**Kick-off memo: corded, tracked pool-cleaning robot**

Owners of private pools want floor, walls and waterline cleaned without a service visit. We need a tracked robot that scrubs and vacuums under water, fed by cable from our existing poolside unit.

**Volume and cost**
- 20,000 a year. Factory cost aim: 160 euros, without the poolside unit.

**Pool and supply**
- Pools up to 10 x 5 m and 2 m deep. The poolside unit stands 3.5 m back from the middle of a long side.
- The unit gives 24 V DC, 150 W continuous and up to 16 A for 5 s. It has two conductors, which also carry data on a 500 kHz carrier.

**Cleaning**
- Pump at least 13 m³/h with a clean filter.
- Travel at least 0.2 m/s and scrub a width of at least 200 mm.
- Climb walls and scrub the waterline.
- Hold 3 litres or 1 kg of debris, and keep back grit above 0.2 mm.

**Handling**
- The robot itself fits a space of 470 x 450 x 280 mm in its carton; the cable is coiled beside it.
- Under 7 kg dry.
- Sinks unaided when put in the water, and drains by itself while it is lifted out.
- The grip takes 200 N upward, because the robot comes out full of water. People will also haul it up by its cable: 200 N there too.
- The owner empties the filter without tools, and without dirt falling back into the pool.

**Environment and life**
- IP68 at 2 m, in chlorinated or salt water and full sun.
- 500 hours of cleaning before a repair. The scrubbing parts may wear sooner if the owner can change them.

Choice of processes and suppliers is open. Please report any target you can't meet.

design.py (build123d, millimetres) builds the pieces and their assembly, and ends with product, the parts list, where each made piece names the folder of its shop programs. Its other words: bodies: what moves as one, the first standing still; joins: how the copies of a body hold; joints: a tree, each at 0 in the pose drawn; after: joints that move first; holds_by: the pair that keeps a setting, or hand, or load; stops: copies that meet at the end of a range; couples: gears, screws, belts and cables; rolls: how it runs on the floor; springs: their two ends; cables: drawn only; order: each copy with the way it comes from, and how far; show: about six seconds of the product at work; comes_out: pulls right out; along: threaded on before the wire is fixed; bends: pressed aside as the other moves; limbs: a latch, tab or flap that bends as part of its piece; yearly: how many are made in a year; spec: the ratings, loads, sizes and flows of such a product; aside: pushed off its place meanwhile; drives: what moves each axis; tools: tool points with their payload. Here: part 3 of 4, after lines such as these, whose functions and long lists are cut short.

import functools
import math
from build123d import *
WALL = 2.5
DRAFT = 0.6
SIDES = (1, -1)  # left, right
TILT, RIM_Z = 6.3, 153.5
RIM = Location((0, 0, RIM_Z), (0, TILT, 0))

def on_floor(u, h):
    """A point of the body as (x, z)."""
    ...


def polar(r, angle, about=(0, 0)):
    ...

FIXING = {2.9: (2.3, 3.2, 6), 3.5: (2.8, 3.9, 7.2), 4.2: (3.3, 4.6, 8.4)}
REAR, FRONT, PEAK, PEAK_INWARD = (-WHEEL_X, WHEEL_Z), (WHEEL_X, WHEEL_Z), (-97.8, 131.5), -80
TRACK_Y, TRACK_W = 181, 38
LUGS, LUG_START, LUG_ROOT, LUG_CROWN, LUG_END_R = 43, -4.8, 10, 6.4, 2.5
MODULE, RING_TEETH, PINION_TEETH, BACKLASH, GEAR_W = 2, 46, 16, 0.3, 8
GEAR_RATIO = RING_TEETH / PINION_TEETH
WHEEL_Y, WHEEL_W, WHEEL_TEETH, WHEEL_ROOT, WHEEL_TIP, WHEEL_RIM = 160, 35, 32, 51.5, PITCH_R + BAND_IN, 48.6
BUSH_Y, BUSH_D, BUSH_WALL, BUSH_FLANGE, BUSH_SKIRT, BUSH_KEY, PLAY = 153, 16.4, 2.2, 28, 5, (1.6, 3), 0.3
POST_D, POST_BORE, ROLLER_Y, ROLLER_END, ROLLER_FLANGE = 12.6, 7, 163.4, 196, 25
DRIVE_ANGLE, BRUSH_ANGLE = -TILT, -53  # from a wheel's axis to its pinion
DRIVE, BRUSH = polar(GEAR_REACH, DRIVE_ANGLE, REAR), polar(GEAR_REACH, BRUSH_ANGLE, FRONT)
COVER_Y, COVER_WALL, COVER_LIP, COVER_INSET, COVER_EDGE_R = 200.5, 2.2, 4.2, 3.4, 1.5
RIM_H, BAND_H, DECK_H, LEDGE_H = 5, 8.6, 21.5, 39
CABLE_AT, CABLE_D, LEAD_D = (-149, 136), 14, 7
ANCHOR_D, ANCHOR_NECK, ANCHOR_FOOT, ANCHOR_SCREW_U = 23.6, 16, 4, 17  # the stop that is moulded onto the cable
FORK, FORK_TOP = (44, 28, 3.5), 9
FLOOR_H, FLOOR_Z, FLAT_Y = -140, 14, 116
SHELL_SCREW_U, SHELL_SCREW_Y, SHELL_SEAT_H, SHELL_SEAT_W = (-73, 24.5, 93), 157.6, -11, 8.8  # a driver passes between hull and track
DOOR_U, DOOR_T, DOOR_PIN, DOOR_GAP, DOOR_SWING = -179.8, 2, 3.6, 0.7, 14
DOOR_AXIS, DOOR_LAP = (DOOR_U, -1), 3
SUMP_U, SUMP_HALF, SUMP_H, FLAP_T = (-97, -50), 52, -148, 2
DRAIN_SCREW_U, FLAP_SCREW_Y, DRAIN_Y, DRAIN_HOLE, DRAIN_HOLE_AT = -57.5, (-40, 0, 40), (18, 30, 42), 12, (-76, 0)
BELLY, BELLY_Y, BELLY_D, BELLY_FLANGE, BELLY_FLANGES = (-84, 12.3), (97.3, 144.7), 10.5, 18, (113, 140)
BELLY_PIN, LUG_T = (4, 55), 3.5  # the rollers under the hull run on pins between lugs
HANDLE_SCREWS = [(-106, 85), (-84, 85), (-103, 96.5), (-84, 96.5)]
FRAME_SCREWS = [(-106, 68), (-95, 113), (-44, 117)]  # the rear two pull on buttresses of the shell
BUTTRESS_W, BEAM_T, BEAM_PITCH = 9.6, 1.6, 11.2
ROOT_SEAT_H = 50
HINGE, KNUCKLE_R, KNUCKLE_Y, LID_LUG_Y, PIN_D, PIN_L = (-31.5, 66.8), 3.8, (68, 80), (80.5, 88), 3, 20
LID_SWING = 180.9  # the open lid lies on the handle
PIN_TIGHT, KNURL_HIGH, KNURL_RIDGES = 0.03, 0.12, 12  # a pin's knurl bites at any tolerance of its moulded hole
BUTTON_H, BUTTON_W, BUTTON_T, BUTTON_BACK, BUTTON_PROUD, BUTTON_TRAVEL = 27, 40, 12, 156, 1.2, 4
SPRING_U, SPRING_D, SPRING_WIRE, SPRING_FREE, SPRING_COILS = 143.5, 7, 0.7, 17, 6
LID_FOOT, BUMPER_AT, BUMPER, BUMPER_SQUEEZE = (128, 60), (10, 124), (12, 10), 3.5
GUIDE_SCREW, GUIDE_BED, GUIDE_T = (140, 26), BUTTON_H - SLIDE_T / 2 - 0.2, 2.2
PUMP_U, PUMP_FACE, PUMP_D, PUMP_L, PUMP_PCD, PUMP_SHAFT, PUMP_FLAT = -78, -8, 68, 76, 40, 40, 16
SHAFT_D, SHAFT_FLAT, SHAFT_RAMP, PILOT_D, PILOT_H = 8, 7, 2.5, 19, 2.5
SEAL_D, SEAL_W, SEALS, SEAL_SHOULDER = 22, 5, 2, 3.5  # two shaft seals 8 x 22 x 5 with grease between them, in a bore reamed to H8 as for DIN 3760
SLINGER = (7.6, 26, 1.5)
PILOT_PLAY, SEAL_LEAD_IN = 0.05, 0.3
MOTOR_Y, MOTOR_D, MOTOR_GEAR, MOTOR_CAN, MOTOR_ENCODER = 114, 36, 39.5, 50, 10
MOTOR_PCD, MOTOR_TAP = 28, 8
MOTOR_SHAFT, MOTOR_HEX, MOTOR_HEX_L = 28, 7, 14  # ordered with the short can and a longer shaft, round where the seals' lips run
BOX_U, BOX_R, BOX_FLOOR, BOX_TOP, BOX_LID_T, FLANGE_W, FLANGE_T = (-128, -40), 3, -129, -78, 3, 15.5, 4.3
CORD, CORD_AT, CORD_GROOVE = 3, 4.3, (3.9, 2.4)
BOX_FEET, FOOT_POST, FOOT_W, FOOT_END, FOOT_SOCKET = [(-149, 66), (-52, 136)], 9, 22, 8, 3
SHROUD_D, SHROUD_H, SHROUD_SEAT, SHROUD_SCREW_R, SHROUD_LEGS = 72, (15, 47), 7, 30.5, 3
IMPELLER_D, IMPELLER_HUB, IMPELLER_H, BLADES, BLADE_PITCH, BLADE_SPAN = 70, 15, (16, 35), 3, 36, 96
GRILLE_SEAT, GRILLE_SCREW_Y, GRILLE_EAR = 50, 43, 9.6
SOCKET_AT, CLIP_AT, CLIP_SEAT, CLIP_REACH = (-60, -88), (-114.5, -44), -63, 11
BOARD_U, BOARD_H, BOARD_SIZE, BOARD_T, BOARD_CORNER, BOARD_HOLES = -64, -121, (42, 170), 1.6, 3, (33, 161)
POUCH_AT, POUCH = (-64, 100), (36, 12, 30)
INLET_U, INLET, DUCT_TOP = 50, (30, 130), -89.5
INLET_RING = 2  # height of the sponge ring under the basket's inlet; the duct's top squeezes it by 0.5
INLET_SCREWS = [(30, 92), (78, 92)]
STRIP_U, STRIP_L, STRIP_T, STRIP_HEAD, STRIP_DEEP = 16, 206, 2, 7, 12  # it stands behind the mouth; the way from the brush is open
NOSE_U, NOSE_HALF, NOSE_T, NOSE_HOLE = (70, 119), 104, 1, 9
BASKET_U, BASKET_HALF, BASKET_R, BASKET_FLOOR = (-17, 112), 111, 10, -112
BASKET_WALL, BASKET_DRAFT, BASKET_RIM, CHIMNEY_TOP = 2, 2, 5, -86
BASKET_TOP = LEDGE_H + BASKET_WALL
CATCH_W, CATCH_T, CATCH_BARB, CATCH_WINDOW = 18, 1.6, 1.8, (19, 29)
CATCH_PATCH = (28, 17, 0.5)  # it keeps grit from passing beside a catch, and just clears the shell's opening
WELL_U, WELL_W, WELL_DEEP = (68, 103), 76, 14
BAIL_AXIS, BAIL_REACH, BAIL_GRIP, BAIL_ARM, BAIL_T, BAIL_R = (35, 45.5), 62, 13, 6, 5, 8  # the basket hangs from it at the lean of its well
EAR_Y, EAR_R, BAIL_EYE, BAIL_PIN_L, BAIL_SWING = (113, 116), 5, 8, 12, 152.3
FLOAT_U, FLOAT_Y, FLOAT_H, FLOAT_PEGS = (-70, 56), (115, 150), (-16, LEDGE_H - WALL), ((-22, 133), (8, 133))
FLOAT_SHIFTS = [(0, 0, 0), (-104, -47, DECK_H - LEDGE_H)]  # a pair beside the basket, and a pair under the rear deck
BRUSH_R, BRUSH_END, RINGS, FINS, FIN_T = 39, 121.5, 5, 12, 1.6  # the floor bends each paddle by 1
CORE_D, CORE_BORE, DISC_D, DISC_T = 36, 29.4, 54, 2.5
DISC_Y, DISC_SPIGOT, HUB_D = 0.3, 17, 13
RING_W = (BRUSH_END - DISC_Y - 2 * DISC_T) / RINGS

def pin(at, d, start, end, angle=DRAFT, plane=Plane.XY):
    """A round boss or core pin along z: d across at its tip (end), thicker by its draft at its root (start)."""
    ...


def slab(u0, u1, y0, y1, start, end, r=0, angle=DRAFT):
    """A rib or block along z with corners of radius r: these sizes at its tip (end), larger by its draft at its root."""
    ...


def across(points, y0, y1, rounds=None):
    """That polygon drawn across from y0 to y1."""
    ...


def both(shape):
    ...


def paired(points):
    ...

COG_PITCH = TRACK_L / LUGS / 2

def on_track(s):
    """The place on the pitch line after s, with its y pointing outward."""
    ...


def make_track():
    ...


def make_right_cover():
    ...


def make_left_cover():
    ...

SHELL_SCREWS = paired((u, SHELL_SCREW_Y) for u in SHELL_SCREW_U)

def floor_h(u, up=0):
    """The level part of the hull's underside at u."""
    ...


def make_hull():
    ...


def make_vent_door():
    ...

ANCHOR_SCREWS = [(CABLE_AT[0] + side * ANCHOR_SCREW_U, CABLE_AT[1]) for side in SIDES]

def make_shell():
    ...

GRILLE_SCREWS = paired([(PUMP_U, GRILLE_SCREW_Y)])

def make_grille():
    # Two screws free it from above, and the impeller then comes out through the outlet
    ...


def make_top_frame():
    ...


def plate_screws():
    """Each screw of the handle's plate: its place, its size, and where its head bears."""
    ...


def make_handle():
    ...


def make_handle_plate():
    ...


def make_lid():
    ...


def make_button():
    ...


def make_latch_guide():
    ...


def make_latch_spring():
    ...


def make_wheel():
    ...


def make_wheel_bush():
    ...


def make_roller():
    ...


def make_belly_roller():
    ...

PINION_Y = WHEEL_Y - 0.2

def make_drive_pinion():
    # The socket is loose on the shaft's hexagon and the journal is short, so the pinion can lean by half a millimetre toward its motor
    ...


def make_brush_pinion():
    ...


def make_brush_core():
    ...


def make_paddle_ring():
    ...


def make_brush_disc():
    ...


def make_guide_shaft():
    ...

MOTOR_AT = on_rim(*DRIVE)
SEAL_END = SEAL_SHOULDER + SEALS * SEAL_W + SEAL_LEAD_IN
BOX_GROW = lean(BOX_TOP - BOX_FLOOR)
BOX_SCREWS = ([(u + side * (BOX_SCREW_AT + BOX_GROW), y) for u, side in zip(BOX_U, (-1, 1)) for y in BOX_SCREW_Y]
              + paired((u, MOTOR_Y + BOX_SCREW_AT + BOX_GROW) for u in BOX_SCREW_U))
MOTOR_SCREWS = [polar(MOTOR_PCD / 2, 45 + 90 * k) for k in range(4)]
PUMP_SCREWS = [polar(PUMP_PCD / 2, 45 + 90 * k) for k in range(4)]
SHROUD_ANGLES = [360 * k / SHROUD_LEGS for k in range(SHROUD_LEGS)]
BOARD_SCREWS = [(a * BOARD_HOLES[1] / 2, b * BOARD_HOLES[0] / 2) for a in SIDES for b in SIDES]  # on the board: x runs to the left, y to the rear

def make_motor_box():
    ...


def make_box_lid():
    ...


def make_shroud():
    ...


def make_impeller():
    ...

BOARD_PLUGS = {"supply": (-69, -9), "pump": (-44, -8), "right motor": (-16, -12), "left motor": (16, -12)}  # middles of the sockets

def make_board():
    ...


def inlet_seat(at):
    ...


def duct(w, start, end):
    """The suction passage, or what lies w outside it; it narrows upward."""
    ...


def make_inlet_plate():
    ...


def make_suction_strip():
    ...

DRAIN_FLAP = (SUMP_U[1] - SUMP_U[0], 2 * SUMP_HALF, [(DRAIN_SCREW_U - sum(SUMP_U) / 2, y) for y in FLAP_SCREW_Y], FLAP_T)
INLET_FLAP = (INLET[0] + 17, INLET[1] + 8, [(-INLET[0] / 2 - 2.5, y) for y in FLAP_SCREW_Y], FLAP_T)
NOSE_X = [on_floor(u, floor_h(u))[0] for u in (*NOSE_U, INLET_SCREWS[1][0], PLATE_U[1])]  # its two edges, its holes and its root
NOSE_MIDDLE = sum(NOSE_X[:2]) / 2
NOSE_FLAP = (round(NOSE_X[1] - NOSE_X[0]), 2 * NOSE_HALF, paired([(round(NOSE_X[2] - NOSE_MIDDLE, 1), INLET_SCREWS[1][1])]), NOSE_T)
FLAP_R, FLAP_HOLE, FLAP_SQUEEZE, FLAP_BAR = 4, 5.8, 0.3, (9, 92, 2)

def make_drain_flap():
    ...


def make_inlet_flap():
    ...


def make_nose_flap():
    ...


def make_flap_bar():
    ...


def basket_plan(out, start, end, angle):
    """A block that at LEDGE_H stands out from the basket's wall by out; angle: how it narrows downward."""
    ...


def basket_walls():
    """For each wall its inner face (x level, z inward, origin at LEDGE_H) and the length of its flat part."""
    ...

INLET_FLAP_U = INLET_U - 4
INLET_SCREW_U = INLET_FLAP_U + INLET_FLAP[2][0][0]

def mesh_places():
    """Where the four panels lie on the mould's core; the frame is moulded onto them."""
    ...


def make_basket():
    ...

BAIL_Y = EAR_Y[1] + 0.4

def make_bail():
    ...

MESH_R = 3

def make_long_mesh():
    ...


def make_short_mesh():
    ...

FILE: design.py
def make_inlet_ring():
    """The sponge ring between the basket and the duct's top, drawn at its free height."""
    top = CHIMNEY_TOP - BASKET_WALL
    with BuildPart() as ring:
        add(duct(2, top - INLET_RING, top))
        add(duct(0, top - INLET_RING, top), mode=Mode.SUBTRACT)
    return ring.part


def make_catch_patch():
    long, tall, thick = CATCH_PATCH
    with BuildPart() as patch:
        with BuildSketch():
            RectangleRounded(long, tall, MESH_R)
        extrude(amount=thick)
    return patch.part


def patch_places():
    """Where the patches lie outside the basket's catch windows, the left one first."""
    depth = BASKET_WALL * math.cos(math.radians(BASKET_DRAFT)) + CATCH_PATCH[2]
    return [Location(plane) * Pos(0, sum(CATCH_WINDOW) / 2 - LEDGE_H, -depth) for plane, _ in basket_walls()[:1:-1]]


def finger_well(w):
    """The hollow in the basket's cover from which fingers lift the bail, or what lies w outside it."""
    top = BASKET_TOP + BASKET_WALL
    return slab(WELL_U[0] - w, WELL_U[1] + w, -WELL_W / 2 - w, WELL_W / 2 + w, top, top - WELL_DEEP - w, 8 + w, 3)


CATCH_Y = BASKET_HALF - BASKET_WALL - 0.5


def make_basket_cover():
    middle, top = sum(BASKET_U) / 2, BASKET_TOP + BASKET_WALL
    low, high = CATCH_WINDOW
    with BuildPart() as catch:
        with BuildSketch(Plane.YZ.offset(middle)):
            back, crest = CATCH_Y - CATCH_T, CATCH_Y + CATCH_BARB  # a fingertip presses the barb's broad face through the basket's window
            Polygon((back - 0.4, BASKET_TOP), (back, low + 0.5), (CATCH_Y - 0.4, low + 0.5), (crest, low + 5), (crest, high - 0.3), (CATCH_Y, high - 0.3), (CATCH_Y, BASKET_TOP), align=None)
        extrude(amount=CATCH_W / 2, both=True)
    with BuildPart() as cover:
        add([basket_plan(BASKET_RIM, top, BASKET_TOP, 0), finger_well(BASKET_WALL), *both(catch.part)])
        for u, way in zip(BASKET_U, SIDES):  # two lips centre it
            add(slab(u + way * (BASKET_WALL + 0.5), u + way * (BASKET_WALL + 2), -95, 95, BASKET_TOP, BASKET_TOP - 5, angle=1))
        add(finger_well(0), mode=Mode.SUBTRACT)
        add(both(slab(BAIL_AXIS[0] - EAR_R - 4, BAIL_AXIS[0] + EAR_R + 4, EAR_Y[0] - 0.5, EAR_Y[1] + 5, BASKET_TOP, top, 1, 0)), mode=Mode.SUBTRACT)
    return cover.part


def make_float():
    (u0, u1), (y0, y1), (low, high) = FLOAT_U, FLOAT_Y, FLOAT_H
    long, middle = u1 - u0, (u0 + u1) / 2
    with BuildPart() as block:
        add(slab(-long / 2, long / 2, y0 + 1, y1 - 1, low, high, 4, 1))
        with BuildSketch(Plane.YZ):  # the slope of the shell's side
            Polygon((y1 - 5, high + 1), (y1 + 2, high - 4.6), (y1 + 2, high + 1), align=None)
        extrude(amount=long, both=True, mode=Mode.SUBTRACT)
        add([pin((u - middle, y), 6.4, high, 14) for u, y in FLOAT_PEGS], mode=Mode.SUBTRACT)
        for side in SIDES:  # room for the shell's beams, whichever way round it lies
            u, half = side * (FRAME_SCREWS[2][0] - middle), (BEAM_PITCH + BEAM_T) / 2 + 1
            add(slab(u - half, u + half, y0 - 5, y1 + 5, high, DECK_H - WALL - 0.5), mode=Mode.SUBTRACT)
    return block.part


# ---------------------------------------------------------------- bought parts

def screw(d, length, head, high, point):
    with BuildPart() as body:
        Cylinder(head / 2, high, align=(Align.CENTER, Align.CENTER, Align.MIN))
        fillet(body.edges().group_by(Axis.Z)[-1], 0.45 * high)
        Cylinder(d / 2, length, align=(Align.CENTER, Align.CENTER, Align.MAX))
        chamfer(body.edges().group_by(Axis.Z)[0], point)
        with Locations((0, 0, high)):
            with PolarLocations(0, 2, angular_range=180):
                Box(0.5 * head, 0.22 * d, high, mode=Mode.SUBTRACT)
    return body.part


def make_large_screw():
    return screw(4.2, 16, 8, 3.4, 1.6)


def make_screw():
    return screw(3.5, 13, 6.6, 2.9, 1.3)


def make_small_screw():
    return screw(2.9, 9.5, 5.5, 2.4, 1.1)


def make_impeller_screw():
    return screw(4, 12, 8, 3.1, 0.45)


MOTOR_SCREW, PUMP_SCREW = (3, 20, 7, 2.8), (4, 12, 9, 3.4)  # thread, length, head, its height
RING_CORD, RING_GROOVE = 1, (1.2, 0.8)  # the O-ring under the head, squeezed by a fifth


def sealing_screw(d, length, head, high):
    with BuildPart() as body:
        add(screw(d, length, head, high, d / 9))
        add(washer(d, d + 2 * RING_GROOVE[0], RING_GROOVE[1]), mode=Mode.SUBTRACT)
    return body.part


def screw_ring(d):
    with BuildPart() as ring:
        with Locations((0, 0, RING_GROOVE[1] / 2)):
            Torus((d + RING_CORD) / 2, RING_CORD / 2)
    return ring.part


def make_motor_screw():
    return sealing_screw(*MOTOR_SCREW)


def make_motor_screw_ring():
    return screw_ring(MOTOR_SCREW[0])


def make_pump_screw():
    return sealing_screw(*PUMP_SCREW)


def make_pump_screw_ring():
    return screw_ring(PUMP_SCREW[0])


def washer(bore, d, t):
    with BuildPart() as ring:
        with BuildSketch():
            Circle(d / 2)
            Circle(bore / 2, mode=Mode.SUBTRACT)
        extrude(amount=t)
    return ring.part

def knurled_pin(d, length, knurl):
    """The knurl lies at the end that goes in last."""
    with BuildPart() as rod:
        Cylinder(d / 2, length, align=(Align.CENTER, Align.CENTER, Align.MIN))
        chamfer(rod.edges().filter_by(GeomType.CIRCLE), d / 10)
        with BuildSketch(Plane.XY.offset(length - knurl)):
            with PolarLocations(d / 2, KNURL_RIDGES):
                Rectangle(KNURL_HIGH * math.sqrt(2), KNURL_HIGH * math.sqrt(2), rotation=45)
        extrude(amount=knurl - d / 10)
    return rod.part


def make_hinge_pin():
    return knurled_pin(PIN_D, PIN_L, 7)


def make_bail_pin():
    return knurled_pin(PIN_D, BAIL_PIN_L, 5)


def make_belly_pin():
    return knurled_pin(*BELLY_PIN, 3)


def make_gear_motor():
    can, cap = -MOTOR_GEAR - MOTOR_CAN, -MOTOR_GEAR - MOTOR_CAN - MOTOR_ENCODER
    with BuildPart() as motor:
        add(pin((0, 0), MOTOR_D, 0, -MOTOR_GEAR, 0))
        chamfer(motor.edges().filter_by(GeomType.CIRCLE), 0.4)
        add([pin((0, 0), MOTOR_D - 0.4, -MOTOR_GEAR, can, 0), pin((0, 0), MOTOR_D - 4, can, cap, 0), pin((0, 0), PILOT_D - PILOT_PLAY, 0, PILOT_H, 0)])
        add(slab(10, 20, -7, 7, cap + 2, cap + 7, angle=0))  # the six-way plug of motor and encoder
        add([pin(at, 3, 0, -MOTOR_TAP, 0) for at in MOTOR_SCREWS] + [pin((0, 0), SHAFT_D + 0.1, PILOT_H, -20, 0)], mode=Mode.SUBTRACT)
    return motor.part


def motor_shaft(back, tip, flat, faces):
    """Its flats run out in ramps, over which the seals' lips slide."""
    r = SHAFT_FLAT - SHAFT_D / 2 if faces == 1 else MOTOR_HEX / 2
    cut = across([(r, tip), (r, tip - flat), (SHAFT_D / 2, tip - flat - SHAFT_RAMP * (SHAFT_D / 2 - r)), (SHAFT_D, tip - flat), (SHAFT_D, tip)], -SHAFT_D, SHAFT_D)
    with BuildPart() as shaft:
        add(pin((0, 0), SHAFT_D, back, tip, 0))
        chamfer(shaft.edges().group_by(Axis.Z)[-1], 0.8)
        add([cut.rotate(Axis.Z, 360 * k / faces + (30 if faces > 1 else 0)) for k in range(faces)], mode=Mode.SUBTRACT)
    return shaft.part


def make_gear_motor_shaft():
    return motor_shaft(-20, MOTOR_SHAFT, MOTOR_HEX_L, 6)


PUMP_TAP, PUMP_TERMINALS = 11, [(22, -8), (22, 8)]


def make_pump_motor():
    with BuildPart() as motor:
        add(pin((0, 0), PUMP_D, 0, -PUMP_L, 0))
        fillet(motor.edges().filter_by(GeomType.CIRCLE), 2)
        add([pin((0, 0), PILOT_D - PILOT_PLAY, 0, PILOT_H, 0), pin((0, 0), 26, -PUMP_L, -PUMP_L - 4, 0)])  # its two bearing housings
        add([slab(u - 3, u + 3, y - 2, y + 2, -PUMP_L, -PUMP_L - 4, angle=0) for u, y in PUMP_TERMINALS])
        add([pin(at, 4, 0, -PUMP_TAP, 0) for at in PUMP_SCREWS], mode=Mode.SUBTRACT)
        add([pin((0, 0), SHAFT_D + 0.1, PILOT_H, -PUMP_L, 0), pin((0, 0), 45, -13, 12 - PUMP_L, 0)], mode=Mode.SUBTRACT)
    return motor.part


def make_pump_rotor():
    with BuildPart() as rotor:
        add([motor_shaft(0.2 - PUMP_L, PUMP_SHAFT, PUMP_FLAT + 0.3, 1), pin((0, 0), 44, -13.3, 12.3 - PUMP_L, 0)])
        add(pin((0, 0), 4, PUMP_SHAFT, PUMP_SHAFT - PUMP_TAP, 0), mode=Mode.SUBTRACT)
    return rotor.part


def make_shaft_seal():
    r, room = SHAFT_D / 2, (SEAL_D - SHAFT_D) / 2
    ring = [(0.93, 0), (1, 0.1), (1, 0.9), (0.93, 1), (0.76, 1), (0.72, 0.95), (0.72, 0.28)]
    lip = [(0.3, 0.28), (0.25, 0.42), (0.3, 0.56), (0.3, 0.76), (0.36, 0.8), (0.36, 0.88), (0.3, 0.95), (0.23, 0.95), (0, 0.72), (0.205, 0.28), (0.22, 0)]
    with BuildPart() as seal:
        with BuildSketch(Plane.XZ):
            with BuildLine():
                Polyline(*[(r + a * room, b * SEAL_W) for a, b in ring + lip], close=True)
            make_face()
            with Locations((r + 0.34 * room, 0.66 * SEAL_W)):
                Circle(0.07 * SEAL_W)  # the garter spring
        revolve(axis=Axis.Z)
    return seal.part


def make_slinger():
    return washer(*SLINGER)


def make_box_seal():
    out = BOX_GROW + CORD_AT
    with BuildPart() as ring:
        with BuildSketch(mode=Mode.PRIVATE) as line:
            RectangleRounded(BOX_U[1] - BOX_U[0] + 2 * out, 2 * (MOTOR_Y + out), BOX_R + out)
        with BuildSketch(Plane.YZ):
            with Locations((MOTOR_Y + out, 0)):
                Circle(CORD / 2)
        sweep(path=line.sketch.wire())
    return ring.part


def make_bumper():
    with BuildPart() as pad:
        Cylinder(BUMPER[0] / 2, BUMPER[1], align=(Align.CENTER, Align.CENTER, Align.MIN))
    return pad.part


def make_desiccant():
    with BuildPart() as pouch:
        Box(*POUCH, align=(Align.CENTER, Align.CENTER, Align.MIN))
        fillet(pouch.edges(), 4)
    return pouch.part


# The cable plugs into the box: an M12 socket to IEC 61076-2-111 in a panel thread M16 x 1.5
SOCKET_D, SOCKET_AF, SOCKET_H, SOCKET_THREAD, SOCKET_NUT = 16, 19, 13, 8, (22, 5)
SOCKET_SEAL, SOCKET_SEAT = (16.1, 20, 1), BOX_TOP + BOX_LID_T + 0.8
PLUG_THREAD, PLUG_D, PLUG_H, PLUG_REACH = (12, 8), 14, 17, 30


def make_socket():
    with BuildPart() as socket:
        with BuildSketch():
            RegularPolygon(SOCKET_AF / 2, 6, major_radius=False)
        extrude(amount=3.5)
        add(pin((0, 0), SOCKET_D, -SOCKET_THREAD, SOCKET_H, 0))
        add(pin((0, 0), PLUG_THREAD[0], SOCKET_H, SOCKET_H - PLUG_THREAD[1] - 1, 0), mode=Mode.SUBTRACT)
    return socket.part


def make_plug():
    with BuildPart() as elbow:
        add([pin((0, 0), PLUG_D, 0, PLUG_H + PLUG_D / 2 + 0.5, 0), pin((0, 0), PLUG_THREAD[0], 0, -PLUG_THREAD[1], 0)])
        fillet(elbow.edges().group_by(Axis.Z)[-1], 2)
        add([pin((0, 0), PLUG_D + 1.5, 0, 8, 0), pin((0, PLUG_H), PLUG_D - 4, 0, -PLUG_REACH, 2, Plane.YZ)])
    return elbow.part


def make_socket_seal():
    return washer(*SOCKET_SEAL)


def make_socket_nut():
    with BuildPart() as nut:
        with BuildSketch():
            RegularPolygon(SOCKET_NUT[0] / 2, 6, major_radius=False)
            Circle(SOCKET_D / 2, mode=Mode.SUBTRACT)
        extrude(amount=-SOCKET_NUT[1])
    return nut.part


def make_cable_anchor():
    # Its neck is square, so the fork takes the cable's twist as well as its pull
    neck = (FORK_TOP - FORK[2] - 0.1, FORK_TOP + 0.1)
    with BuildPart() as anchor:
        add(pin((0, 0), ANCHOR_D, neck[0] - ANCHOR_FOOT, DECK_H + 1, 0))
        chamfer(anchor.edges().filter_by(GeomType.CIRCLE), 1)
        add(pin((0, 0), ANCHOR_D + 1, *neck, 0) - slab(-ANCHOR_NECK / 2, ANCHOR_NECK / 2, -ANCHOR_NECK / 2, ANCHOR_NECK / 2, *neck, 2, 0), mode=Mode.SUBTRACT)
        add([pin((0, 0), CABLE_D, neck[1] + 2, DECK_H + 1, 0), pin((0, 0), LEAD_D, neck[0] - ANCHOR_FOOT, DECK_H, 0)], mode=Mode.SUBTRACT)
    return anchor.part


def make_cable_fork():
    long, wide, thick = FORK
    half = ANCHOR_NECK / 2 + 0.1
    with BuildPart() as fork:
        add(slab(-long / 2, long / 2, -wide / 2, wide / 2, 0, thick, 8))
        with BuildSketch():
            Polygon((-half, -half), (half, -half), (half, wide / 2 - 2), (half + 2, wide / 2 + 1), (-half - 2, wide / 2 + 1), (-half, wide / 2 - 2), align=None)
        extrude(amount=thick, taper=-DRAFT, mode=Mode.SUBTRACT)
        add([pin((side * ANCHOR_SCREW_U, 0), FIXING[3.5][1], thick, 0) for side in SIDES], mode=Mode.SUBTRACT)
    return fork.part


CLIP_D, CLIP_T = 6, 1.2  # a size under the lead, which it squeezes


def make_cable_clip():
    """A P-clip: the screw stands at the origin, the cable runs along y at -x."""
    with BuildPart() as clip:
        with BuildSketch(Plane.XZ):
            with Locations((-CLIP_REACH, CLIP_T + CLIP_D / 2)):
                Circle(CLIP_D / 2 + CLIP_T)
            Polygon((-CLIP_REACH, 0), (5, 0), (5, 2 * CLIP_T), (-CLIP_REACH, 2 * CLIP_T), align=None)
            with Locations((-CLIP_REACH, CLIP_T + CLIP_D / 2)):
                Circle(CLIP_D / 2, mode=Mode.SUBTRACT)
        extrude(amount=5, both=True)
        fillet(clip.edges().filter_by(Axis.Z).group_by(Axis.X)[-1], 4)
        Cylinder(2.2, 10, mode=Mode.SUBTRACT)
    return clip.part


# ---------------------------------------------------------------- places

def axle(at, side, y=0, turn=0):
    """On an axis through a point of the side view: z outboard, x turned up from the front by turn."""
    dx, dz = polar(1, turn)
    return Location(Plane(origin=(at[0], side * y, at[1]), x_dir=(dx, 0, dz), z_dir=(0, side, 0)))


def body_at(u, y, h, turn=0, down=False):
    """On the body, with z along h or, for what goes in from below, against it."""
    return RIM * Location((u, y, h), (180 * down, 0, turn))


def wheel_turn(at):
    """A wheel stands with a gap on the track's cog that is farthest out."""
    cog = max((on_track(LUG_START + k * COG_PITCH).position for k in range(2 * LUGS)), key=lambda p: p.X * at[0])
    return math.degrees(math.atan2(cog.Y - at[1], cog.X - at[0]))


def pinion_turn(wheel, way):
    return way + (wheel_turn(wheel) - way) * GEAR_RATIO


DRIVE_TURN = pinion_turn(REAR, DRIVE_ANGLE)
BRUSH_TURN = pinion_turn(FRONT, BRUSH_ANGLE) - 360 / PINION_TEETH
DRAIN_FLAP_PLACE, INLET_FLAP_PLACE = body_at(sum(SUMP_U) / 2, 0, SUMP_H - FLAP_T), body_at(INLET_FLAP_U, 0, CHIMNEY_TOP)
BOARD_PLACE = body_at(BOARD_U, 0, BOARD_H, 90)
NOSE_FLAP_PLACE = Location((NOSE_MIDDLE, 0, FLOOR_Z - NOSE_T))
MOTOR_FACES = [*[axle(DRIVE, side, MOTOR_Y) for side in SIDES], body_at(PUMP_U, 0, PUMP_FACE)]
UPRIGHT = (90, 0, 0)
FLOAT_MIDDLE = sum(FLOAT_U) / 2
FLAP_BARS = [body_at(DRAIN_SCREW_U, 0, SUMP_H - FLAP_T + FLAP_SQUEEZE, down=True), body_at(INLET_SCREW_U, 0, CHIMNEY_TOP + FLAP_T - FLAP_SQUEEZE)]

if __name__ == "__main__":
    track, wheel, wheel_bush, roller = make_track(), make_wheel(), make_wheel_bush(), make_roller()
    drive_pinion, brush_pinion, brush_core, paddle_ring, brush_disc = make_drive_pinion(), make_brush_pinion(), make_brush_core(), make_paddle_ring(), make_brush_disc()
    gear_motor, gear_motor_shaft, shaft_seal, bail_pin = make_gear_motor(), make_gear_motor_shaft(), make_shaft_seal(), make_bail_pin()
    long_mesh, short_mesh, float_block, hinge_pin = make_long_mesh(), make_short_mesh(), make_float(), make_hinge_pin()
    large_screw, plain_screw, small_screw, motor_screw, pump_screw = make_large_screw(), make_screw(), make_small_screw(), make_motor_screw(), make_pump_screw()
    motor_screw_ring, pump_screw_ring, belly_roller, belly_pin = make_motor_screw_ring(), make_pump_screw_ring(), make_belly_roller(), make_belly_pin()
    flap_bar, bumper, catch_patch = make_flap_bar(), make_bumper(), make_catch_patch()
    assembly = Compound(children=[
        RIM * make_hull(),  # Hull-1
        RIM * make_shell(),  # Shell-1
        RIM * make_top_frame(),  # Top frame-1
        RIM * make_handle(),  # Handle-1
        RIM * make_handle_plate(),  # Handle plate-1
        RIM * make_lid(),  # Lid-1
        *[axle(on_floor(*HINGE), side, KNUCKLE_Y[0]) * hinge_pin for side in SIDES],  # Hinge pin
        *[body_at(*at, LEDGE_H) * bumper for at in paired([BUMPER_AT])],  # Bumper
        RIM * make_button(),  # Button-1
        RIM * make_latch_guide(),  # Latch guide-1
        RIM * Location((SPRING_U, 0, BUTTON_H), (0, 90, 0)) * make_latch_spring(),  # Latch spring-1
        RIM * make_vent_door(),  # Vent door-1
        RIM * make_grille(),  # Grille-1
        *[body_at(*at, GRILLE_SEAT + 2) * small_screw for at in GRILLE_SCREWS],  # Grille screw
        body_at(*CABLE_AT, 0) * make_cable_anchor(),  # Cable anchor-1
        body_at(*CABLE_AT, FORK_TOP - FORK[2]) * make_cable_fork(),  # Cable fork-1
        *[body_at(*at, FORK_TOP - FORK[2], down=True) * plain_screw for at in ANCHOR_SCREWS],  # Fork screw
        *[body_at(FLOAT_MIDDLE + du, side * dy, dh, 90 - 90 * side) * float_block for du, dy, dh in FLOAT_SHIFTS for side in SIDES],  # Float
        Location((0, COVER_Y, 0), UPRIGHT) * make_left_cover(),  # Left cover-1
        Location((0, -COVER_Y, 0), UPRIGHT) * make_right_cover(),  # Right cover-1
        *[Location((0, side * TRACK_Y, 0), UPRIGHT) * track for side in SIDES],  # Track
        *[axle(at, side, WHEEL_Y, wheel_turn(at)) * wheel for at in (REAR, FRONT) for side in SIDES],  # Wheel
        *[axle(at, side, BUSH_Y, -TILT) * wheel_bush for at in (REAR, FRONT) for side in SIDES],  # Wheel bush
        *[axle(at, side, BUSH_Y + WALL) * large_screw for at in (REAR, FRONT) for side in SIDES],  # Wheel screw
        *[axle(PEAK, side, ROLLER_Y) * roller for side in SIDES],  # Roller
        *[axle(BELLY, side) * belly_roller for side in SIDES],  # Belly roller
        *[axle(BELLY, side, (sum(BELLY_Y) - BELLY_PIN[1]) / 2) * belly_pin for side in SIDES],  # Belly pin
        *[axle(DRIVE, side, PINION_Y, DRIVE_TURN) * drive_pinion for side in SIDES],  # Drive pinion
        *[axle(BRUSH, side, PINION_Y, BRUSH_TURN) * brush_pinion for side in SIDES],  # Brush pinion
        *[axle(BRUSH, side, 0, BRUSH_TURN) * brush_core for side in SIDES],  # Brush core
        *[axle(BRUSH, side, DISC_Y + DISC_T + k * RING_W, BRUSH_TURN) * paddle_ring for side in SIDES for k in range(RINGS)],  # Paddle ring
        *[axle(BRUSH, side, DISC_Y, BRUSH_TURN) * brush_disc for side in SIDES],  # Brush disc
        axle(BRUSH, 1) * make_guide_shaft(),  # Guide shaft-1
        RIM * make_motor_box(),  # Motor box-1
        RIM * make_box_lid(),  # Box lid-1
        body_at(sum(BOX_U) / 2, 0, BOX_TOP - CORD_GROOVE[1] / 2) * make_box_seal(),  # Box seal-1
        *[axle(DRIVE, side, MOTOR_Y, -TILT) * gear_motor for side in SIDES],  # Gear motor
        *[axle(DRIVE, side, MOTOR_Y, DRIVE_TURN) * gear_motor_shaft for side in SIDES],  # Gear motor shaft
        *[face * Pos(0, 0, SEAL_SHOULDER + k * SEAL_W) * shaft_seal for face in MOTOR_FACES for k in range(SEALS)],  # Shaft seal
        body_at(PUMP_U, 0, PUMP_FACE + SEAL_END + 0.7) * make_slinger(),  # Slinger-1
        *[axle(DRIVE, side, MOTOR_Y + SEAL_END, -TILT) * Pos(at) * motor_screw_ring for side in SIDES for at in MOTOR_SCREWS],  # Motor screw ring
        *[axle(DRIVE, side, MOTOR_Y + SEAL_END, -TILT) * Pos(at) * motor_screw for side in SIDES for at in MOTOR_SCREWS],  # Motor screw
        body_at(PUMP_U, 0, PUMP_FACE) * make_pump_motor(),  # Pump motor-1
        body_at(PUMP_U, 0, PUMP_FACE) * make_pump_rotor(),  # Pump rotor-1
        *[body_at(PUMP_U + u, y, PUMP_FACE + BOX_LID_T) * pump_screw_ring for u, y in PUMP_SCREWS],  # Pump screw ring
        *[body_at(PUMP_U + u, y, PUMP_FACE + BOX_LID_T) * pump_screw for u, y in PUMP_SCREWS],  # Pump screw
        body_at(PUMP_U, 0, 0) * make_impeller(),  # Impeller-1
        body_at(PUMP_U, 0, IMPELLER_H[1]) * make_impeller_screw(),  # Impeller screw-1
        body_at(PUMP_U, 0, 0) * make_shroud(),  # Shroud-1
        *[body_at(*polar(SHROUD_SCREW_R, a, (PUMP_U, 0)), SHROUD_SEAT + WALL) * plain_screw for a in SHROUD_ANGLES],  # Shroud screw
        BOARD_PLACE * make_board(),  # Board-1
        *[BOARD_PLACE * Pos(*at, BOARD_T) * small_screw for at in BOARD_SCREWS],  # Board screw
        body_at(*POUCH_AT, BOX_FLOOR) * make_desiccant(),  # Desiccant-1
        body_at(*SOCKET_AT, BOX_TOP + BOX_LID_T) * make_socket_seal(),  # Socket seal-1
        body_at(*SOCKET_AT, SOCKET_SEAT) * make_socket(),  # Socket-1
        body_at(*SOCKET_AT, BOX_TOP) * make_socket_nut(),  # Socket nut-1
        body_at(*SOCKET_AT, SOCKET_SEAT + SOCKET_H) * make_plug(),  # Plug-1
        body_at(*CLIP_AT, CLIP_SEAT) * make_cable_clip(),  # Cable clip-1
        body_at(*CLIP_AT, CLIP_SEAT + 2 * CLIP_T) * plain_screw,  # Clip screw-1
        *[body_at(*at, BOX_TOP + BOX_LID_T) * plain_screw for at in BOX_SCREWS],  # Box screw
        *[body_at(*at, BOX_TOP) * large_screw for at in paired(BOX_FEET)],  # Unit screw
        RIM * make_inlet_plate(),  # Inlet plate-1
        body_at(STRIP_U, 0, floor_h(STRIP_U)) * make_suction_strip(),  # Suction strip-1
        NOSE_FLAP_PLACE * make_nose_flap(),  # Nose flap-1
        *[body_at(*at, inlet_seat(at), down=True) * plain_screw for at in paired(INLET_SCREWS)],  # Inlet screw
        DRAIN_FLAP_PLACE * make_drain_flap(),  # Drain flap-1
        RIM * make_basket(),  # Basket-1
        RIM * make_basket_cover(),  # Basket cover-1
        RIM * make_bail(),  # Bail-1
        *[axle(on_floor(*BAIL_AXIS), side, BAIL_Y + BAIL_ARM - BAIL_PIN_L) * bail_pin for side in SIDES],  # Bail pin
        *[RIM * place * long_mesh for place in mesh_places()[:2]],  # Long mesh
        *[RIM * place * short_mesh for place in mesh_places()[2:]],  # Short mesh
        RIM * make_inlet_ring(),  # Inlet ring-1
        *[RIM * place * catch_patch for place in patch_places()],  # Catch patch
        INLET_FLAP_PLACE * make_inlet_flap(),  # Inlet flap-1
        *[place * flap_bar for place in FLAP_BARS],  # Flap bar
        *[place * Pos(0, y, FLAP_BAR[2]) * small_screw for place in FLAP_BARS for y in FLAP_SCREW_Y],  # Flap screw
        *[body_at(*at, SHELL_SEAT_H, down=True) * large_screw for at in SHELL_SCREWS],  # Shell screw
        *[body_at(*at, LEDGE_H - WALL, down=True) * large_screw for at in paired(FRAME_SCREWS)],  # Frame screw
        *[body_at(*at, ROOT_SEAT_H - WALL, down=True) * large_screw for at in paired(HANDLE_SCREWS)],  # Root screw
        *[body_at(*at, seat, down=True) * plain_screw for at, _, seat in plate_screws()[:4]],  # Handle screw
        *[body_at(*at, seat, down=True) * small_screw for at, _, seat in plate_screws()[4:]],  # Tip screw
        *[body_at(*at, GUIDE_BED - GUIDE_T, down=True) * plain_screw for at in paired([GUIDE_SCREW])],  # Latch screw
    ])


# ---------------------------------------------------------------- the product

def spot(u, y, h):
    x, z = on_floor(u, h)
    return [round(x, 2), y, round(z, 2)]


def way(u, y, h):
    x, z = on_floor(u, h)
    return [round(x, 4), y, round(z - RIM_Z, 4)]


def copies(name, *numbers):
    """Name-1 to Name-n, or from the first number to the last."""
    return [f"{name}-{k}" for k in range(numbers[0] if len(numbers) > 1 else 1, numbers[-1] + 1)]


def made(name, material, finish, **more):
    return {name: {"folder": name.lower().replace(" ", "_"), "material": material, "finish": finish, **more}}


def tapped(d, pitch, places, top, depth):
    return [{"male": False, "d": d, "pitch": pitch, "from": [*at, top], "to": [*at, top - depth]} for at in places]


def male(d, pitch, length):
    return [{"male": True, "d": d, "pitch": pitch, "from": [0, 0, 0], "to": [0, 0, -length]}]


def put(names, toward, travel):
    return {"put": [names] if isinstance(names, str) else names, "from": toward, "travel": travel}


def flap_limb(name, copy, sizes, place, toward, opens, swing, held=FLAP_BAR[0] / 2):
    """The part of a flap that lies beyond its bar, toward +x or -x, and bends up (1) or down (-1)."""
    length, width, holes, thickness = sizes
    root = holes[0][0] + toward * (held + thickness)
    x0, x1 = sorted((root, toward * length))
    at = [round(v, 2) for v in (place * Pos(root, 0, thickness / 2)).position]
    return {"name": name, "of": copy, "box": [[x0, -width, -1], [x1, width, thickness + 1]], "at": at, "axis": [0, -toward * opens, 0], "range": [0, swing]}


def lead(d, finish, *points):
    """A cable inside the body: places and ways as (u, y, h)."""
    return {"d": d, "finish": finish, "through": [["hull", spot(*at), way(*toward)] for at, toward in points]}


def plug(name, aside=0, high=8):
    x, y = BOARD_PLUGS[name]
    return BOARD_U - y, x + aside, BOARD_H + BOARD_T + high


UP, DOWN, BACK, LEFT = way(0, 0, 1), way(0, 0, -1), way(-1, 0, 0), [0, 1, 0]
NAVY, BLUE, GREY, WHITE, BLACK = "#0e1d4a plastic", "#33477f plastic", "#8b93a1 plastic", "#e6e6e0 plastic", "black plastic"
GEAR_MOTOR = "planetary gear motor 36 mm, 24 V, 110 rpm, 1.5 N m at 1 A, short can, Hall encoder, pilot 19, hard-chromed shaft 8 x 28 with a 7 mm hexagon"
PUMP_MOTOR = "brushed DC pump motor 68 mm, 24 V, 80 W, 3000 rpm, 0.25 N m, ball bearings, pilot 19, hard-chromed shaft"
SEALING_M3, SEALING_M4 = (f"sealing screw M{d}x{length}, A4, thread-locked, with EPDM O-ring under its head" for d, length, *_ in (MOTOR_SCREW, PUMP_SCREW))
MOTOR_RPM, MOTOR_NM, GEAR_EFFICIENCY = 110, 1.5, 0.9
TRACK_NM = round(MOTOR_NM * GEAR_RATIO * GEAR_EFFICIENCY, 1)  # also the peak: the bridges limit the current
STAINLESS = {"material": "stainless steel 316", "finish": "stainless steel"}
HANDS = [("left", 1, 1), ("right", -1, 2)]  # name, side, number of the copies there
CLIP_LINE = (CLIP_AT[0] - CLIP_REACH, CLIP_SEAT + CLIP_T + CLIP_D / 2)

product = {
    "name": "Tracked pool cleaner",
    "yearly": 20000,
    "pieces": {
        **made("Hull", "ASA", NAVY), **made("Left cover", "ASA", NAVY), **made("Right cover", "ASA", NAVY), **made("Vent door", "ASA", NAVY),
        **made("Shell", "ASA", BLUE), **made("Top frame", "ASA", BLUE), **made("Handle", "ASA", BLUE), **made("Handle plate", "ASA", BLUE), **made("Lid", "ASA", BLUE),
        **made("Button", "acetal (POM)", "#f06aa8 plastic"), **made("Latch guide", "ASA", BLACK), **made("Grille", "ASA", BLUE), **made("Cable fork", "acetal (POM)", WHITE),
        **made("Latch spring", "stainless steel 304", "stainless steel"),
        **made("Track", "TPU", GREY),
        # Acetal runs on PP and ASA: none of them swells in water
        **made("Wheel", "PP", GREY), **made("Wheel bush", "acetal (POM)", WHITE), **made("Roller", "acetal (POM)", GREY),
        **made("Belly roller", "acetal (POM)", "#aab0ba plastic"), **made("Drive pinion", "acetal (POM)", WHITE), **made("Brush pinion", "acetal (POM)", WHITE),
        **made("Brush core", "PP", GREY), **made("Brush disc", "acetal (POM)", GREY),
        **made("Paddle ring", "PVC", "#aab0ba plastic"),  # a soft grade of 65 Shore A
        **made("Guide shaft", "stainless steel 316", "stainless steel"),
        **made("Motor box", "PP-GF30", BLACK), **made("Box lid", "PP-GF30", BLACK), **made("Impeller", "PP-GF30", BLACK), **made("Shroud", "ASA", WHITE),
        **made("Board", "FR4", "green"),
        **made("Inlet plate", "PP", NAVY), **made("Suction strip", "TPE", GREY), **made("Drain flap", "silicone", "#101830 rubber"), **made("Inlet flap", "rubber EPDM", "black rubber"),
        **made("Basket", "ABS", WHITE), **made("Basket cover", "PP", GREY), **made("Bail", "ABS", WHITE), **made("Flap bar", "PP", NAVY),
        **made("Nose flap", "silicone", "#101830 rubber"),
        **made("Long mesh", "fabric", "white"), **made("Short mesh", "fabric", "white"),  # polyester mesh of 180 microns, 0.2 thick, drawn as a plain sheet
        **made("Float", "foam", "white"),  # closed cells; the four leave the robot 0.4 kg heavy in water, and level
        "Gear motor": {"bought": GEAR_MOTOR, "material": "zinc steel", "finish": "grey zinc steel", "grams": 375, "threads": tapped(3, 0.5, MOTOR_SCREWS, 0, MOTOR_TAP)},
        "Gear motor shaft": {"bought": GEAR_MOTOR, **STAINLESS, "grams": 17},
        "Pump motor": {"bought": PUMP_MOTOR, "material": "zinc steel", "finish": "black paint", "grams": 620, "threads": tapped(4, 0.7, PUMP_SCREWS, 0, PUMP_TAP)},
        "Pump rotor": {"bought": PUMP_MOTOR, **STAINLESS, "grams": 360, "threads": tapped(4, 0.7, [(0, 0)], PUMP_SHAFT, PUMP_TAP)},
        "Shaft seal": {"bought": "rotary shaft seal 8 x 22 x 5, FKM, stainless spring, packed with silicone grease", "material": "rubber FKM", "finish": "black rubber", "grams": 3.6},
        "Slinger": {"bought": "EPDM slinger washer for an 8 mm shaft, 26 x 1.5", "material": "rubber EPDM", "finish": "black rubber", "grams": 0.8},  # it throws sand off the pump's seals
        "Box seal": {"bought": "O-ring 205 x 3, EPDM", "material": "rubber EPDM", "finish": "black rubber", "grams": 5},
        "Bumper": {"bought": "self-adhesive EPDM sponge bumper 12 x 10", "material": "foam", "finish": "black rubber", "grams": 0.2},
        "Inlet ring": {"bought": "self-adhesive soft EPDM sponge ring, 34 x 134 outside, 2 wide, 2 high", "material": "foam", "finish": "black rubber", "grams": 0.2},
        "Catch patch": {"bought": "self-adhesive EPDM patch 28 x 17 x 0.5", "material": "rubber EPDM", "finish": "black rubber", "grams": 0.3},
        "Desiccant": {"bought": "silica gel pouch 10 g", "material": "felt", "finish": "#c9a26b", "grams": 10},
        "Socket": {"bought": "panel socket M12, 2 poles, 12 A, IP68, thread M16 x 1.5", "material": "PBT-GF30", "finish": BLACK, "grams": 9,
                   "threads": male(SOCKET_D, 1.5, SOCKET_THREAD) + tapped(PLUG_THREAD[0], 1, [(0, 0)], SOCKET_H, PLUG_THREAD[1] + 1)},
        "Plug": {"bought": "elbow plug M12, 2 poles, 12 A, IP68, moulded onto the floating cable", "material": "PBT-GF30", "finish": BLACK, "grams": 12,
                 "threads": male(PLUG_THREAD[0], 1, PLUG_THREAD[1])},
        "Socket seal": {"bought": "flat EPDM washer 16 x 20 x 1", "material": "rubber EPDM", "finish": "black rubber", "grams": 0.1},
        "Socket nut": {"bought": "locknut M16 x 1.5, nylon", "material": "PA6", "finish": "light grey", "grams": 1.3, "threads": tapped(SOCKET_D, 1.5, [(0, 0)], 0, SOCKET_NUT[1])},
        "Cable anchor": {"bought": "strain relief 24 x 21 with a square neck, moulded onto the floating cable", "material": "PVC", "finish": GREY, "grams": 7},
        "Cable clip": {"bought": "nylon P-clip 6 mm, 10 wide, M4", "material": "PA6", "finish": "yellow plastic", "grams": 0.7},
        "Bail pin": {"bought": "knurled pin 3 x 12, A4", **STAINLESS, "grams": 0.7},
        "Hinge pin": {"bought": "knurled pin 3 x 20, A4", **STAINLESS, "grams": 1.1}, "Belly pin": {"bought": "knurled pin 4 x 55, A4", **STAINLESS, "grams": 5.5},
        **{f"{name} screw": {"bought": "TAPPING 4.2x16", "finish": "stainless steel"} for name in ("Wheel", "Unit", "Frame", "Root")},
        "Shell screw": {"bought": "TAPPING 4.2x16", "material": "stainless steel 316", "finish": "black"},
        **{f"{name} screw": {"bought": "TAPPING 3.5x13", "finish": "stainless steel"} for name in ("Box", "Shroud", "Clip", "Inlet", "Handle", "Latch", "Fork")},
        "Impeller screw": {"bought": "ISO7045 M4x12", "finish": "stainless steel"},  # with a locking patch; the water's drag tightens it
        **{f"{name} screw": {"bought": "TAPPING 2.9x9.5", "finish": "stainless steel"} for name in ("Board", "Flap", "Grille", "Tip")},
        "Motor screw": {"bought": SEALING_M3, **STAINLESS, "grams": 1.6, "threads": male(MOTOR_SCREW[0], 0.5, MOTOR_SCREW[1])},
        "Pump screw": {"bought": SEALING_M4, **STAINLESS, "grams": 2.4, "threads": male(PUMP_SCREW[0], 0.7, PUMP_SCREW[1])},
        **{f"{name} screw ring": {"bought": unit, "material": "rubber EPDM", "finish": "black rubber", "grams": 0.01} for name, unit in (("Motor", SEALING_M3), ("Pump", SEALING_M4))},
    },
    "bodies": {
        "hull": [],
        # The guide shaft floats in both halves of the brush and passes no torque; it is counted with the right one
        **{name: members for hand, _, n in HANDS for name, members in {
            f"{hand} rear wheel": [f"Wheel-{n}"], f"{hand} front wheel": [f"Wheel-{n + 2}"], f"{hand} roller": [f"Roller-{n}"],
            f"{hand} belly roller": [f"Belly roller-{n}"], f"{hand} pinion": [f"Drive pinion-{n}", f"Gear motor shaft-{n}"],
            f"{hand} brush": [f"Brush pinion-{n}", f"Brush core-{n}", f"Brush disc-{n}", *copies("Paddle ring", (n - 1) * RINGS + 1, n * RINGS), *copies("Guide shaft", n - 1)]}.items()},
        "impeller": ["Impeller-1", "Pump rotor-1", "Impeller screw-1", "Slinger-1"],
        "lid": ["Lid-1", *copies("Hinge pin", 2)], "button": ["Button-1"], "vent door": ["Vent door-1"], "bail": ["Bail-1", *copies("Bail pin", 2)],
        "filter": ["Basket-1", "Basket cover-1", "Inlet ring-1", *copies("Catch patch", 2), "Inlet flap-1", "Flap bar-2", *copies("Flap screw", 4, 6), *copies("Long mesh", 2), *copies("Short mesh", 2)],
    },

    "joins": [
        ["Left cover-1", "Hull-1", "snap"], ["Right cover-1", "Hull-1", "snap"], ["Basket cover-1", "Basket-1", "snap"],
        *[[f"{hand.capitalize()} cover-1", f"Wheel bush-{k}", "snap"] for hand, _, n in HANDS for k in (n, n + 2)],
        *[[copy, "Bail-1", "press"] for copy in copies("Bail pin", 2)], ["Slinger-1", "Pump rotor-1", "press"],
        *[[copy, "Lid-1", "press"] for copy in copies("Hinge pin", 2)], *[[copy, "Shell-1", "press"] for copy in copies("Float", 4)],
        *[[f"Brush disc-{n}", f"Brush core-{n}", "snap"] for n in (1, 2)],
        *[[copy, "Motor box-1", "press"] for copy in copies("Shaft seal", 4)], *[[copy, "Box lid-1", "press"] for copy in copies("Shaft seal", 5, 6)],
        *[[copy, "Hull-1", "press"] for copy in copies("Belly pin", 2)],
        ["Desiccant-1", "Motor box-1", "clamp"],  # the soft bag is only wedged between two ribs
        *[[copy, "Basket-1", "glue"] for copy in ["Inlet ring-1", *copies("Catch patch", 2)]],
        *[[copy, "Shell-1", "glue"] for copy in copies("Bumper", 2)], *[[copy, "Basket-1", "overmould"] for copy in copies("Long mesh", 2) + copies("Short mesh", 2)],
    ],
    "joints": [
        *[{"name": f"{hand} {name}", "type": "hinge", "on": "hull", "moves": f"{hand} {body}", "at": [at[0], side * y, at[1]], "axis": LEFT}
          for hand, side, _ in HANDS for name, body, at, y in (("track", "rear wheel", REAR, TRACK_Y), ("front wheel", "front wheel", FRONT, TRACK_Y), ("roller", "roller", PEAK, TRACK_Y),
                                                              ("pinion", "pinion", DRIVE, BUSH_Y), ("brush", "brush", BRUSH, BRUSH_END), ("belly roller", "belly roller", BELLY, BELLY_FLANGES[0]))],
        {"name": "pump", "type": "hinge", "on": "hull", "moves": "impeller", "at": spot(PUMP_U, 0, PUMP_FACE), "axis": UP},
        {"name": "button", "type": "slide", "on": "hull", "moves": "button", "at": spot(BUTTON_BACK, 0, BUTTON_H), "axis": BACK, "range": [0, BUTTON_TRAVEL]},
        {"name": "lid", "type": "hinge", "on": "hull", "moves": "lid", "at": spot(HINGE[0], 0, HINGE[1]), "axis": [0, -1, 0], "range": [0, LID_SWING], "after": {"button": BUTTON_TRAVEL}},
        {"name": "filter", "type": "slide", "on": "hull", "moves": "filter", "at": spot(INLET_U, 0, 0), "axis": UP, "range": [0, 160], "comes_out": True, "holds_by": "hand",
         "after": {"button": BUTTON_TRAVEL, "lid": LID_SWING}},
        {"name": "bail", "type": "hinge", "on": "filter", "moves": "bail", "at": spot(BAIL_AXIS[0], 0, BAIL_AXIS[1]), "axis": [0, -1, 0], "range": [0, BAIL_SWING], "holds_by": "hand",
         "after": {"button": BUTTON_TRAVEL, "lid": LID_SWING}},
        {"name": "vent door", "type": "hinge", "on": "hull", "moves": "vent door", "at": spot(DOOR_AXIS[0], 0, DOOR_AXIS[1]), "axis": LEFT, "range": [0, DOOR_SWING], "holds_by": "load"},
    ],
    # The pump's suction lifts the inlet flap; out of the pool, the water inside pushes the drain flap and the nose flap down
    "limbs": [flap_limb("inlet flap", "Inlet flap-1", INLET_FLAP, INLET_FLAP_PLACE, 1, 1, 45), flap_limb("drain flap", "Drain flap-1", DRAIN_FLAP, DRAIN_FLAP_PLACE, -1, -1, 20),
              flap_limb("nose flap", "Nose flap-1", NOSE_FLAP, NOSE_FLAP_PLACE, 1, -1, 20, NOSE_X[3] - NOSE_X[2] + 1)],
    "bends": [*[[copy, "Lid-1"] for copy in copies("Bumper", 2)], ["Inlet ring-1", "Inlet plate-1"]],
    "stops": [{"joint": "button", "at": 0, "between": ["Button-1", "Latch guide-1"]}, {"joint": "button", "at": BUTTON_TRAVEL, "between": ["Button-1", "Latch guide-1"]},
              {"joint": "lid", "at": 0, "between": ["Lid-1", "Shell-1"]}, {"joint": "lid", "at": LID_SWING, "between": ["Lid-1", "Handle-1"]},
              {"joint": "filter", "at": 0, "between": ["Basket-1", "Shell-1"]}, {"joint": "vent door", "at": 0, "between": ["Vent door-1", "Hull-1"]},
              {"joint": "bail", "at": 0, "between": ["Bail-1", "Basket cover-1"]}, {"joint": "bail", "at": BAIL_SWING, "between": ["Bail-1", "Lid-1"]}],
    "couples": [couple for hand, _, n in HANDS for couple in (
        {"follows": f"{hand} pinion", "drive": f"{hand} track", "ratio": GEAR_RATIO, "between": [f"Drive pinion-{n}", f"Wheel-{n}"]},
        {"follows": f"{hand} front wheel", "drive": f"{hand} track", "between": [f"Wheel-{n + 2}", f"Wheel-{n}"], "belt": f"Track-{n}"},
        {"follows": f"{hand} roller", "drive": f"{hand} track", "between": [f"Roller-{n}", f"Wheel-{n}"], "belt": f"Track-{n}"},
        {"follows": f"{hand} brush", "drive": f"{hand} front wheel", "ratio": GEAR_RATIO, "between": [f"Brush pinion-{n}", f"Wheel-{n + 2}"]})],
    "drives": [*[{"joint": f"{hand} track", "by": [f"Gear motor-{n}", f"Gear motor shaft-{n}"], "rated": TRACK_NM, "peak": TRACK_NM,
                  "speed": round(6 * MOTOR_RPM / GEAR_RATIO), "brake": False} for hand, _, n in HANDS],
               {"joint": "pump", "by": ["Pump motor-1", "Pump rotor-1"], "rated": 0.25, "peak": 0.35, "speed": 18000, "brake": False}],
    "tools": [{"on": "Basket-1", "at": spot(INLET_U, 0, BASKET_FLOOR), "payload_kg": 1}],
    # Its wheels run on the tracks, not on the floor
    "rolls": {"along": [1, 0, 0], "wheels": [[f"{hand} track", f"Wheel-{n}"] for hand, _, n in HANDS]},
    "springs": [{"copy": "Latch spring-1", "from": ["hull", spot(SPRING_U, 0, BUTTON_H)], "to": ["button", spot(BUTTON_BACK, 0, BUTTON_H)]}],
    # Supply: 24 V DC from the poolside unit, whose stop button cuts it: 6.0 A running, where the controller holds it by slowing the pump, and up to 16 A for 5 s, which opens the fuse.
    # It comes by the floating cable, its inner lead, plug and socket, J1, fuse F1 and choke L2. All drives at their peak take 8.1 A.
    # Data rides on it as a 500 kHz carrier, coupled in ahead of the choke.
    # 3.3 V, 0.5 A from the board's step-down converter: controller, gyroscope and both encoders.
    # Pump motor, 4.2 A, limited to 5.9 A pulse by pulse by comparator U6 and the controller's timer: transistor Q1 with shunt and flywheel diode, J2, red and black wires.
    # Gear motors, limited to 1 A each: H-bridges U3 and U4, J3 and J4; red and black wires, and a white four-core cable for each encoder.
    # The leads from the box's lid lie in loops, so that they are plugged in with the lid held 120 above; the inner lead has like slack for the shell.
    # The floating cable is 14 m long; only its first half metre is drawn, and the poolside unit is left out
    "cables": [
        {"d": CABLE_D, "finish": "#8b93a1 rubber", "through": [
            ["hull", spot(*CABLE_AT, FORK_TOP + 2.1), UP], ["hull", spot(*CABLE_AT, DECK_H + 4), UP], ["hull", [-172, 133, 216], [-1, -0.2, 0]], ["hull", [-206, 124, 188], [-0.5, 0, -1]],
            ["hull", [-221, 134, 133], [-0.25, 0.17, -1]], ["hull", [-240, 131, 58], [-0.3, -0.45, -1]], ["hull", [-250, 102, 21.5], [-0.25, -1, -0.85]], ["hull", [-258, 55, CABLE_D / 2], [-0.15, -1, 0]]]},
        lead(LEAD_D, "#8b93a1 rubber", ((*CABLE_AT, FORK_TOP + 2.1), (0, 0, -1)), ((*CABLE_AT, 0), (0, 0, -1)), ((-150, 112, -38), (-0.2, -1, -0.3)), ((-164, 50, -48), (0, -1, 0)),
             ((-142, 6, -40), (0.6, -1, 0)), ((CLIP_LINE[0], CLIP_AT[1] + 6, CLIP_LINE[1]), (0, -1, 0)),
             ((CLIP_LINE[0], CLIP_AT[1] - 6, CLIP_LINE[1]), (0, -1, 0)), ((SOCKET_AT[0] - PLUG_REACH, SOCKET_AT[1], SOCKET_SEAT + SOCKET_H + PLUG_H), (1, 0, 0))),
        *[lead(2, colour, ((SOCKET_AT[0] + side * 2, SOCKET_AT[1], SOCKET_SEAT - SOCKET_THREAD), (0, 0, -1)), ((-74 + side * 1.5, -68, -92), (0, 1, 0)), ((-74 + side * 1.5, -12, -92), (0, 1, 0)),
               ((-66, -3 - side * 1.5, -94), (1, 0, -0.3)), ((-59 - side * 1.5, -12, -96), (0, -1, 0)), ((-57 - side * 1.5, -50, -96), (0, -1, 0)), (plug("supply", 2 * side, 10), (0, 0, -1)))
          for side, colour in zip(SIDES, ("red rubber", "black rubber"))],
        *[lead(2, colour, ((PUMP_U + u, y, PUMP_FACE - PUMP_L - 4), (0, 0.6, -1)), ((-54 + y / 6, 32, -93), (0, 1, 0)), ((-54 + y / 6, 55, -93), (0, 1, 0)), ((-50 + y / 6, 64, -98), (0.6, 0, -1)),
               ((-47 + y / 6, 55, -103), (0, -1, 0)), ((-47 + y / 6, -22, -102), (0, -1, 0)), (plug("pump", y / 4, 10), (0, -0.4, -1)))
          for (u, y), colour in zip(PUMP_TERMINALS, ("red rubber", "black rubber"))],
        *[lead(d, colour, ((MOTOR_AT[0] + 20, side * (MOTOR_Y - MOTOR_GEAR - MOTOR_CAN - MOTOR_ENCODER + 4.5), MOTOR_AT[1] + aside), (1, 0, 0)),
               ((BOARD_U + 2, side * (17 + aside), MOTOR_AT[1] + 3), (1, 0, 0)), (plug(f"{hand} motor", side * aside, 5), (0, 0, -1)))
          for hand, side, _ in HANDS for d, colour, aside in ((1.4, "red rubber", -5), (1.4, "black rubber", -2.5), (2.4, "white rubber", 2.5))],
    ],
    "order": [
        {"group": "upper box", "steps": [
            {"put": ["Box lid-1"]}, *[put(copy, UP, 20) for copy in copies("Shaft seal", 5, 6)], put(["Pump motor-1", "Pump rotor-1"], DOWN, 125),
            put(copies("Pump screw", 4) + copies("Pump screw ring", 4), UP, 35), put("Slinger-1", UP, 35),
            put("Socket seal-1", UP, 10), put("Socket-1", UP, 20), put("Socket nut-1", DOWN, 15)]},
        {"group": "motor unit", "steps": [
            {"put": ["Motor box-1"]}, *[put(copy, [0, side, 0], 20) for _, side, n in HANDS for copy in copies("Shaft seal", 2 * n - 1, 2 * n)],
            put("Board-1", UP, 55), put(copies("Board screw", 4), UP, 55),
            *[{"put": [f"Gear motor-{n}", f"Gear motor shaft-{n}"], "path": [[0, -side * (MOTOR_SHAFT + 0.5), 0], [60 * v for v in UP]]} for _, side, n in HANDS],
            *[put(copies("Motor screw", 4 * n - 3, 4 * n) + copies("Motor screw ring", 4 * n - 3, 4 * n), [0, side, 0], 25) for _, side, n in HANDS],
            put("Desiccant-1", UP, 55), put("Box seal-1", UP, 10), put("@upper box", UP, 25), put(copies("Box screw", len(BOX_SCREWS)), UP, 20),
            put("Shroud-1", UP, 35), put(copies("Shroud screw", SHROUD_LEGS), UP, 55), put("Impeller-1", UP, 40), put("Impeller screw-1", UP, 30)]},
        {"group": "inlet", "steps": [{"put": ["Inlet plate-1"]}, put("Suction strip-1", UP, 20), put("Nose flap-1", UP, 50)]},
        *[{"group": f"{hand} half", "steps": [{"put": [f"Brush core-{n}"]}, *[put(f"Paddle ring-{k}", [0, -side, 0], 125) for k in range(n * RINGS, (n - 1) * RINGS, -1)],
                                              put(f"Brush disc-{n}", [0, -side, 0], 20)]} for hand, side, n in HANDS],
        {"group": "brush", "steps": [{"put": ["Guide shaft-1"]}, *[put(f"@{hand} half", [0, side, 0], 130) for hand, side, _ in HANDS]]},
        {"group": "grip", "steps": [{"put": ["Handle-1"]}, put("Handle plate-1", DOWN, 25), put(copies("Handle screw", 4) + copies("Tip screw", 2), DOWN, 25)]},
        {"group": "roof", "steps": [{"put": ["Top frame-1"]}, put("@grip", UP, 40), put(copies("Root screw", 8), DOWN, 45), put("Grille-1", UP, 20), put(copies("Grille screw", 2), UP, 25)]},
        {"group": "top", "steps": [
            {"put": ["Shell-1"]}, put(copies("Bumper", 2), UP, 10), put("@roof", UP, 30), put(copies("Frame screw", 6), DOWN, 55),
            # The cable's plug goes down through the deck's hole ahead of its anchor
            put("Cable anchor-1", UP, 22), {"put": ["Cable fork-1"], "path": [[0, -28, 0], [20 * v for v in DOWN]]}, put(copies("Fork screw", 2), DOWN, 25),
            {"put": ["Button-1"], "path": [[12 * v for v in BACK], [45 * v for v in DOWN]]}, {"put": ["Latch spring-1"], "path": [[9 * v for v in BACK], [40 * v for v in DOWN]]},
            put("Latch guide-1", DOWN, 40), put(copies("Latch screw", 2), DOWN, 40), put(copies("Float", 4), DOWN, 50)]},
        {"group": "filter", "steps": [
            {"put": copies("Long mesh", 2) + copies("Short mesh", 2)}, put("Basket-1", DOWN, 140),  # the panels lie on the core, and the mould closes over them
            put("Inlet ring-1", DOWN, 40), *[put(f"Catch patch-{n}", [0, side, 0], 15) for _, side, n in HANDS],
            put("Inlet flap-1", UP, 135), put("Flap bar-2", UP, 135), put(copies("Flap screw", 4, 6), UP, 140), put("Basket cover-1", UP, 30),
            put("Bail-1", UP, 15), *[put(f"Bail pin-{n}", [0, side, 0], 15) for _, side, n in HANDS]]},
        {"put": ["Hull-1"]}, put("@inlet", DOWN, 60), put(copies("Inlet screw", 4), DOWN, 25), put("Drain flap-1", DOWN, 15), put("Flap bar-1", DOWN, 15), put(copies("Flap screw", 3), DOWN, 20),
        put(copies("Belly roller", 2), DOWN, 25), *[put(f"Belly pin-{n}", [0, side, 0], 65) for _, side, n in HANDS],
        put("@motor unit", UP, 140), put(copies("Unit screw", 4), UP, 100),
        put("Plug-1", UP, 20), put("Cable clip-1", UP, 10), put("Clip screw-1", UP, 20), put("Vent door-1", UP, 55),
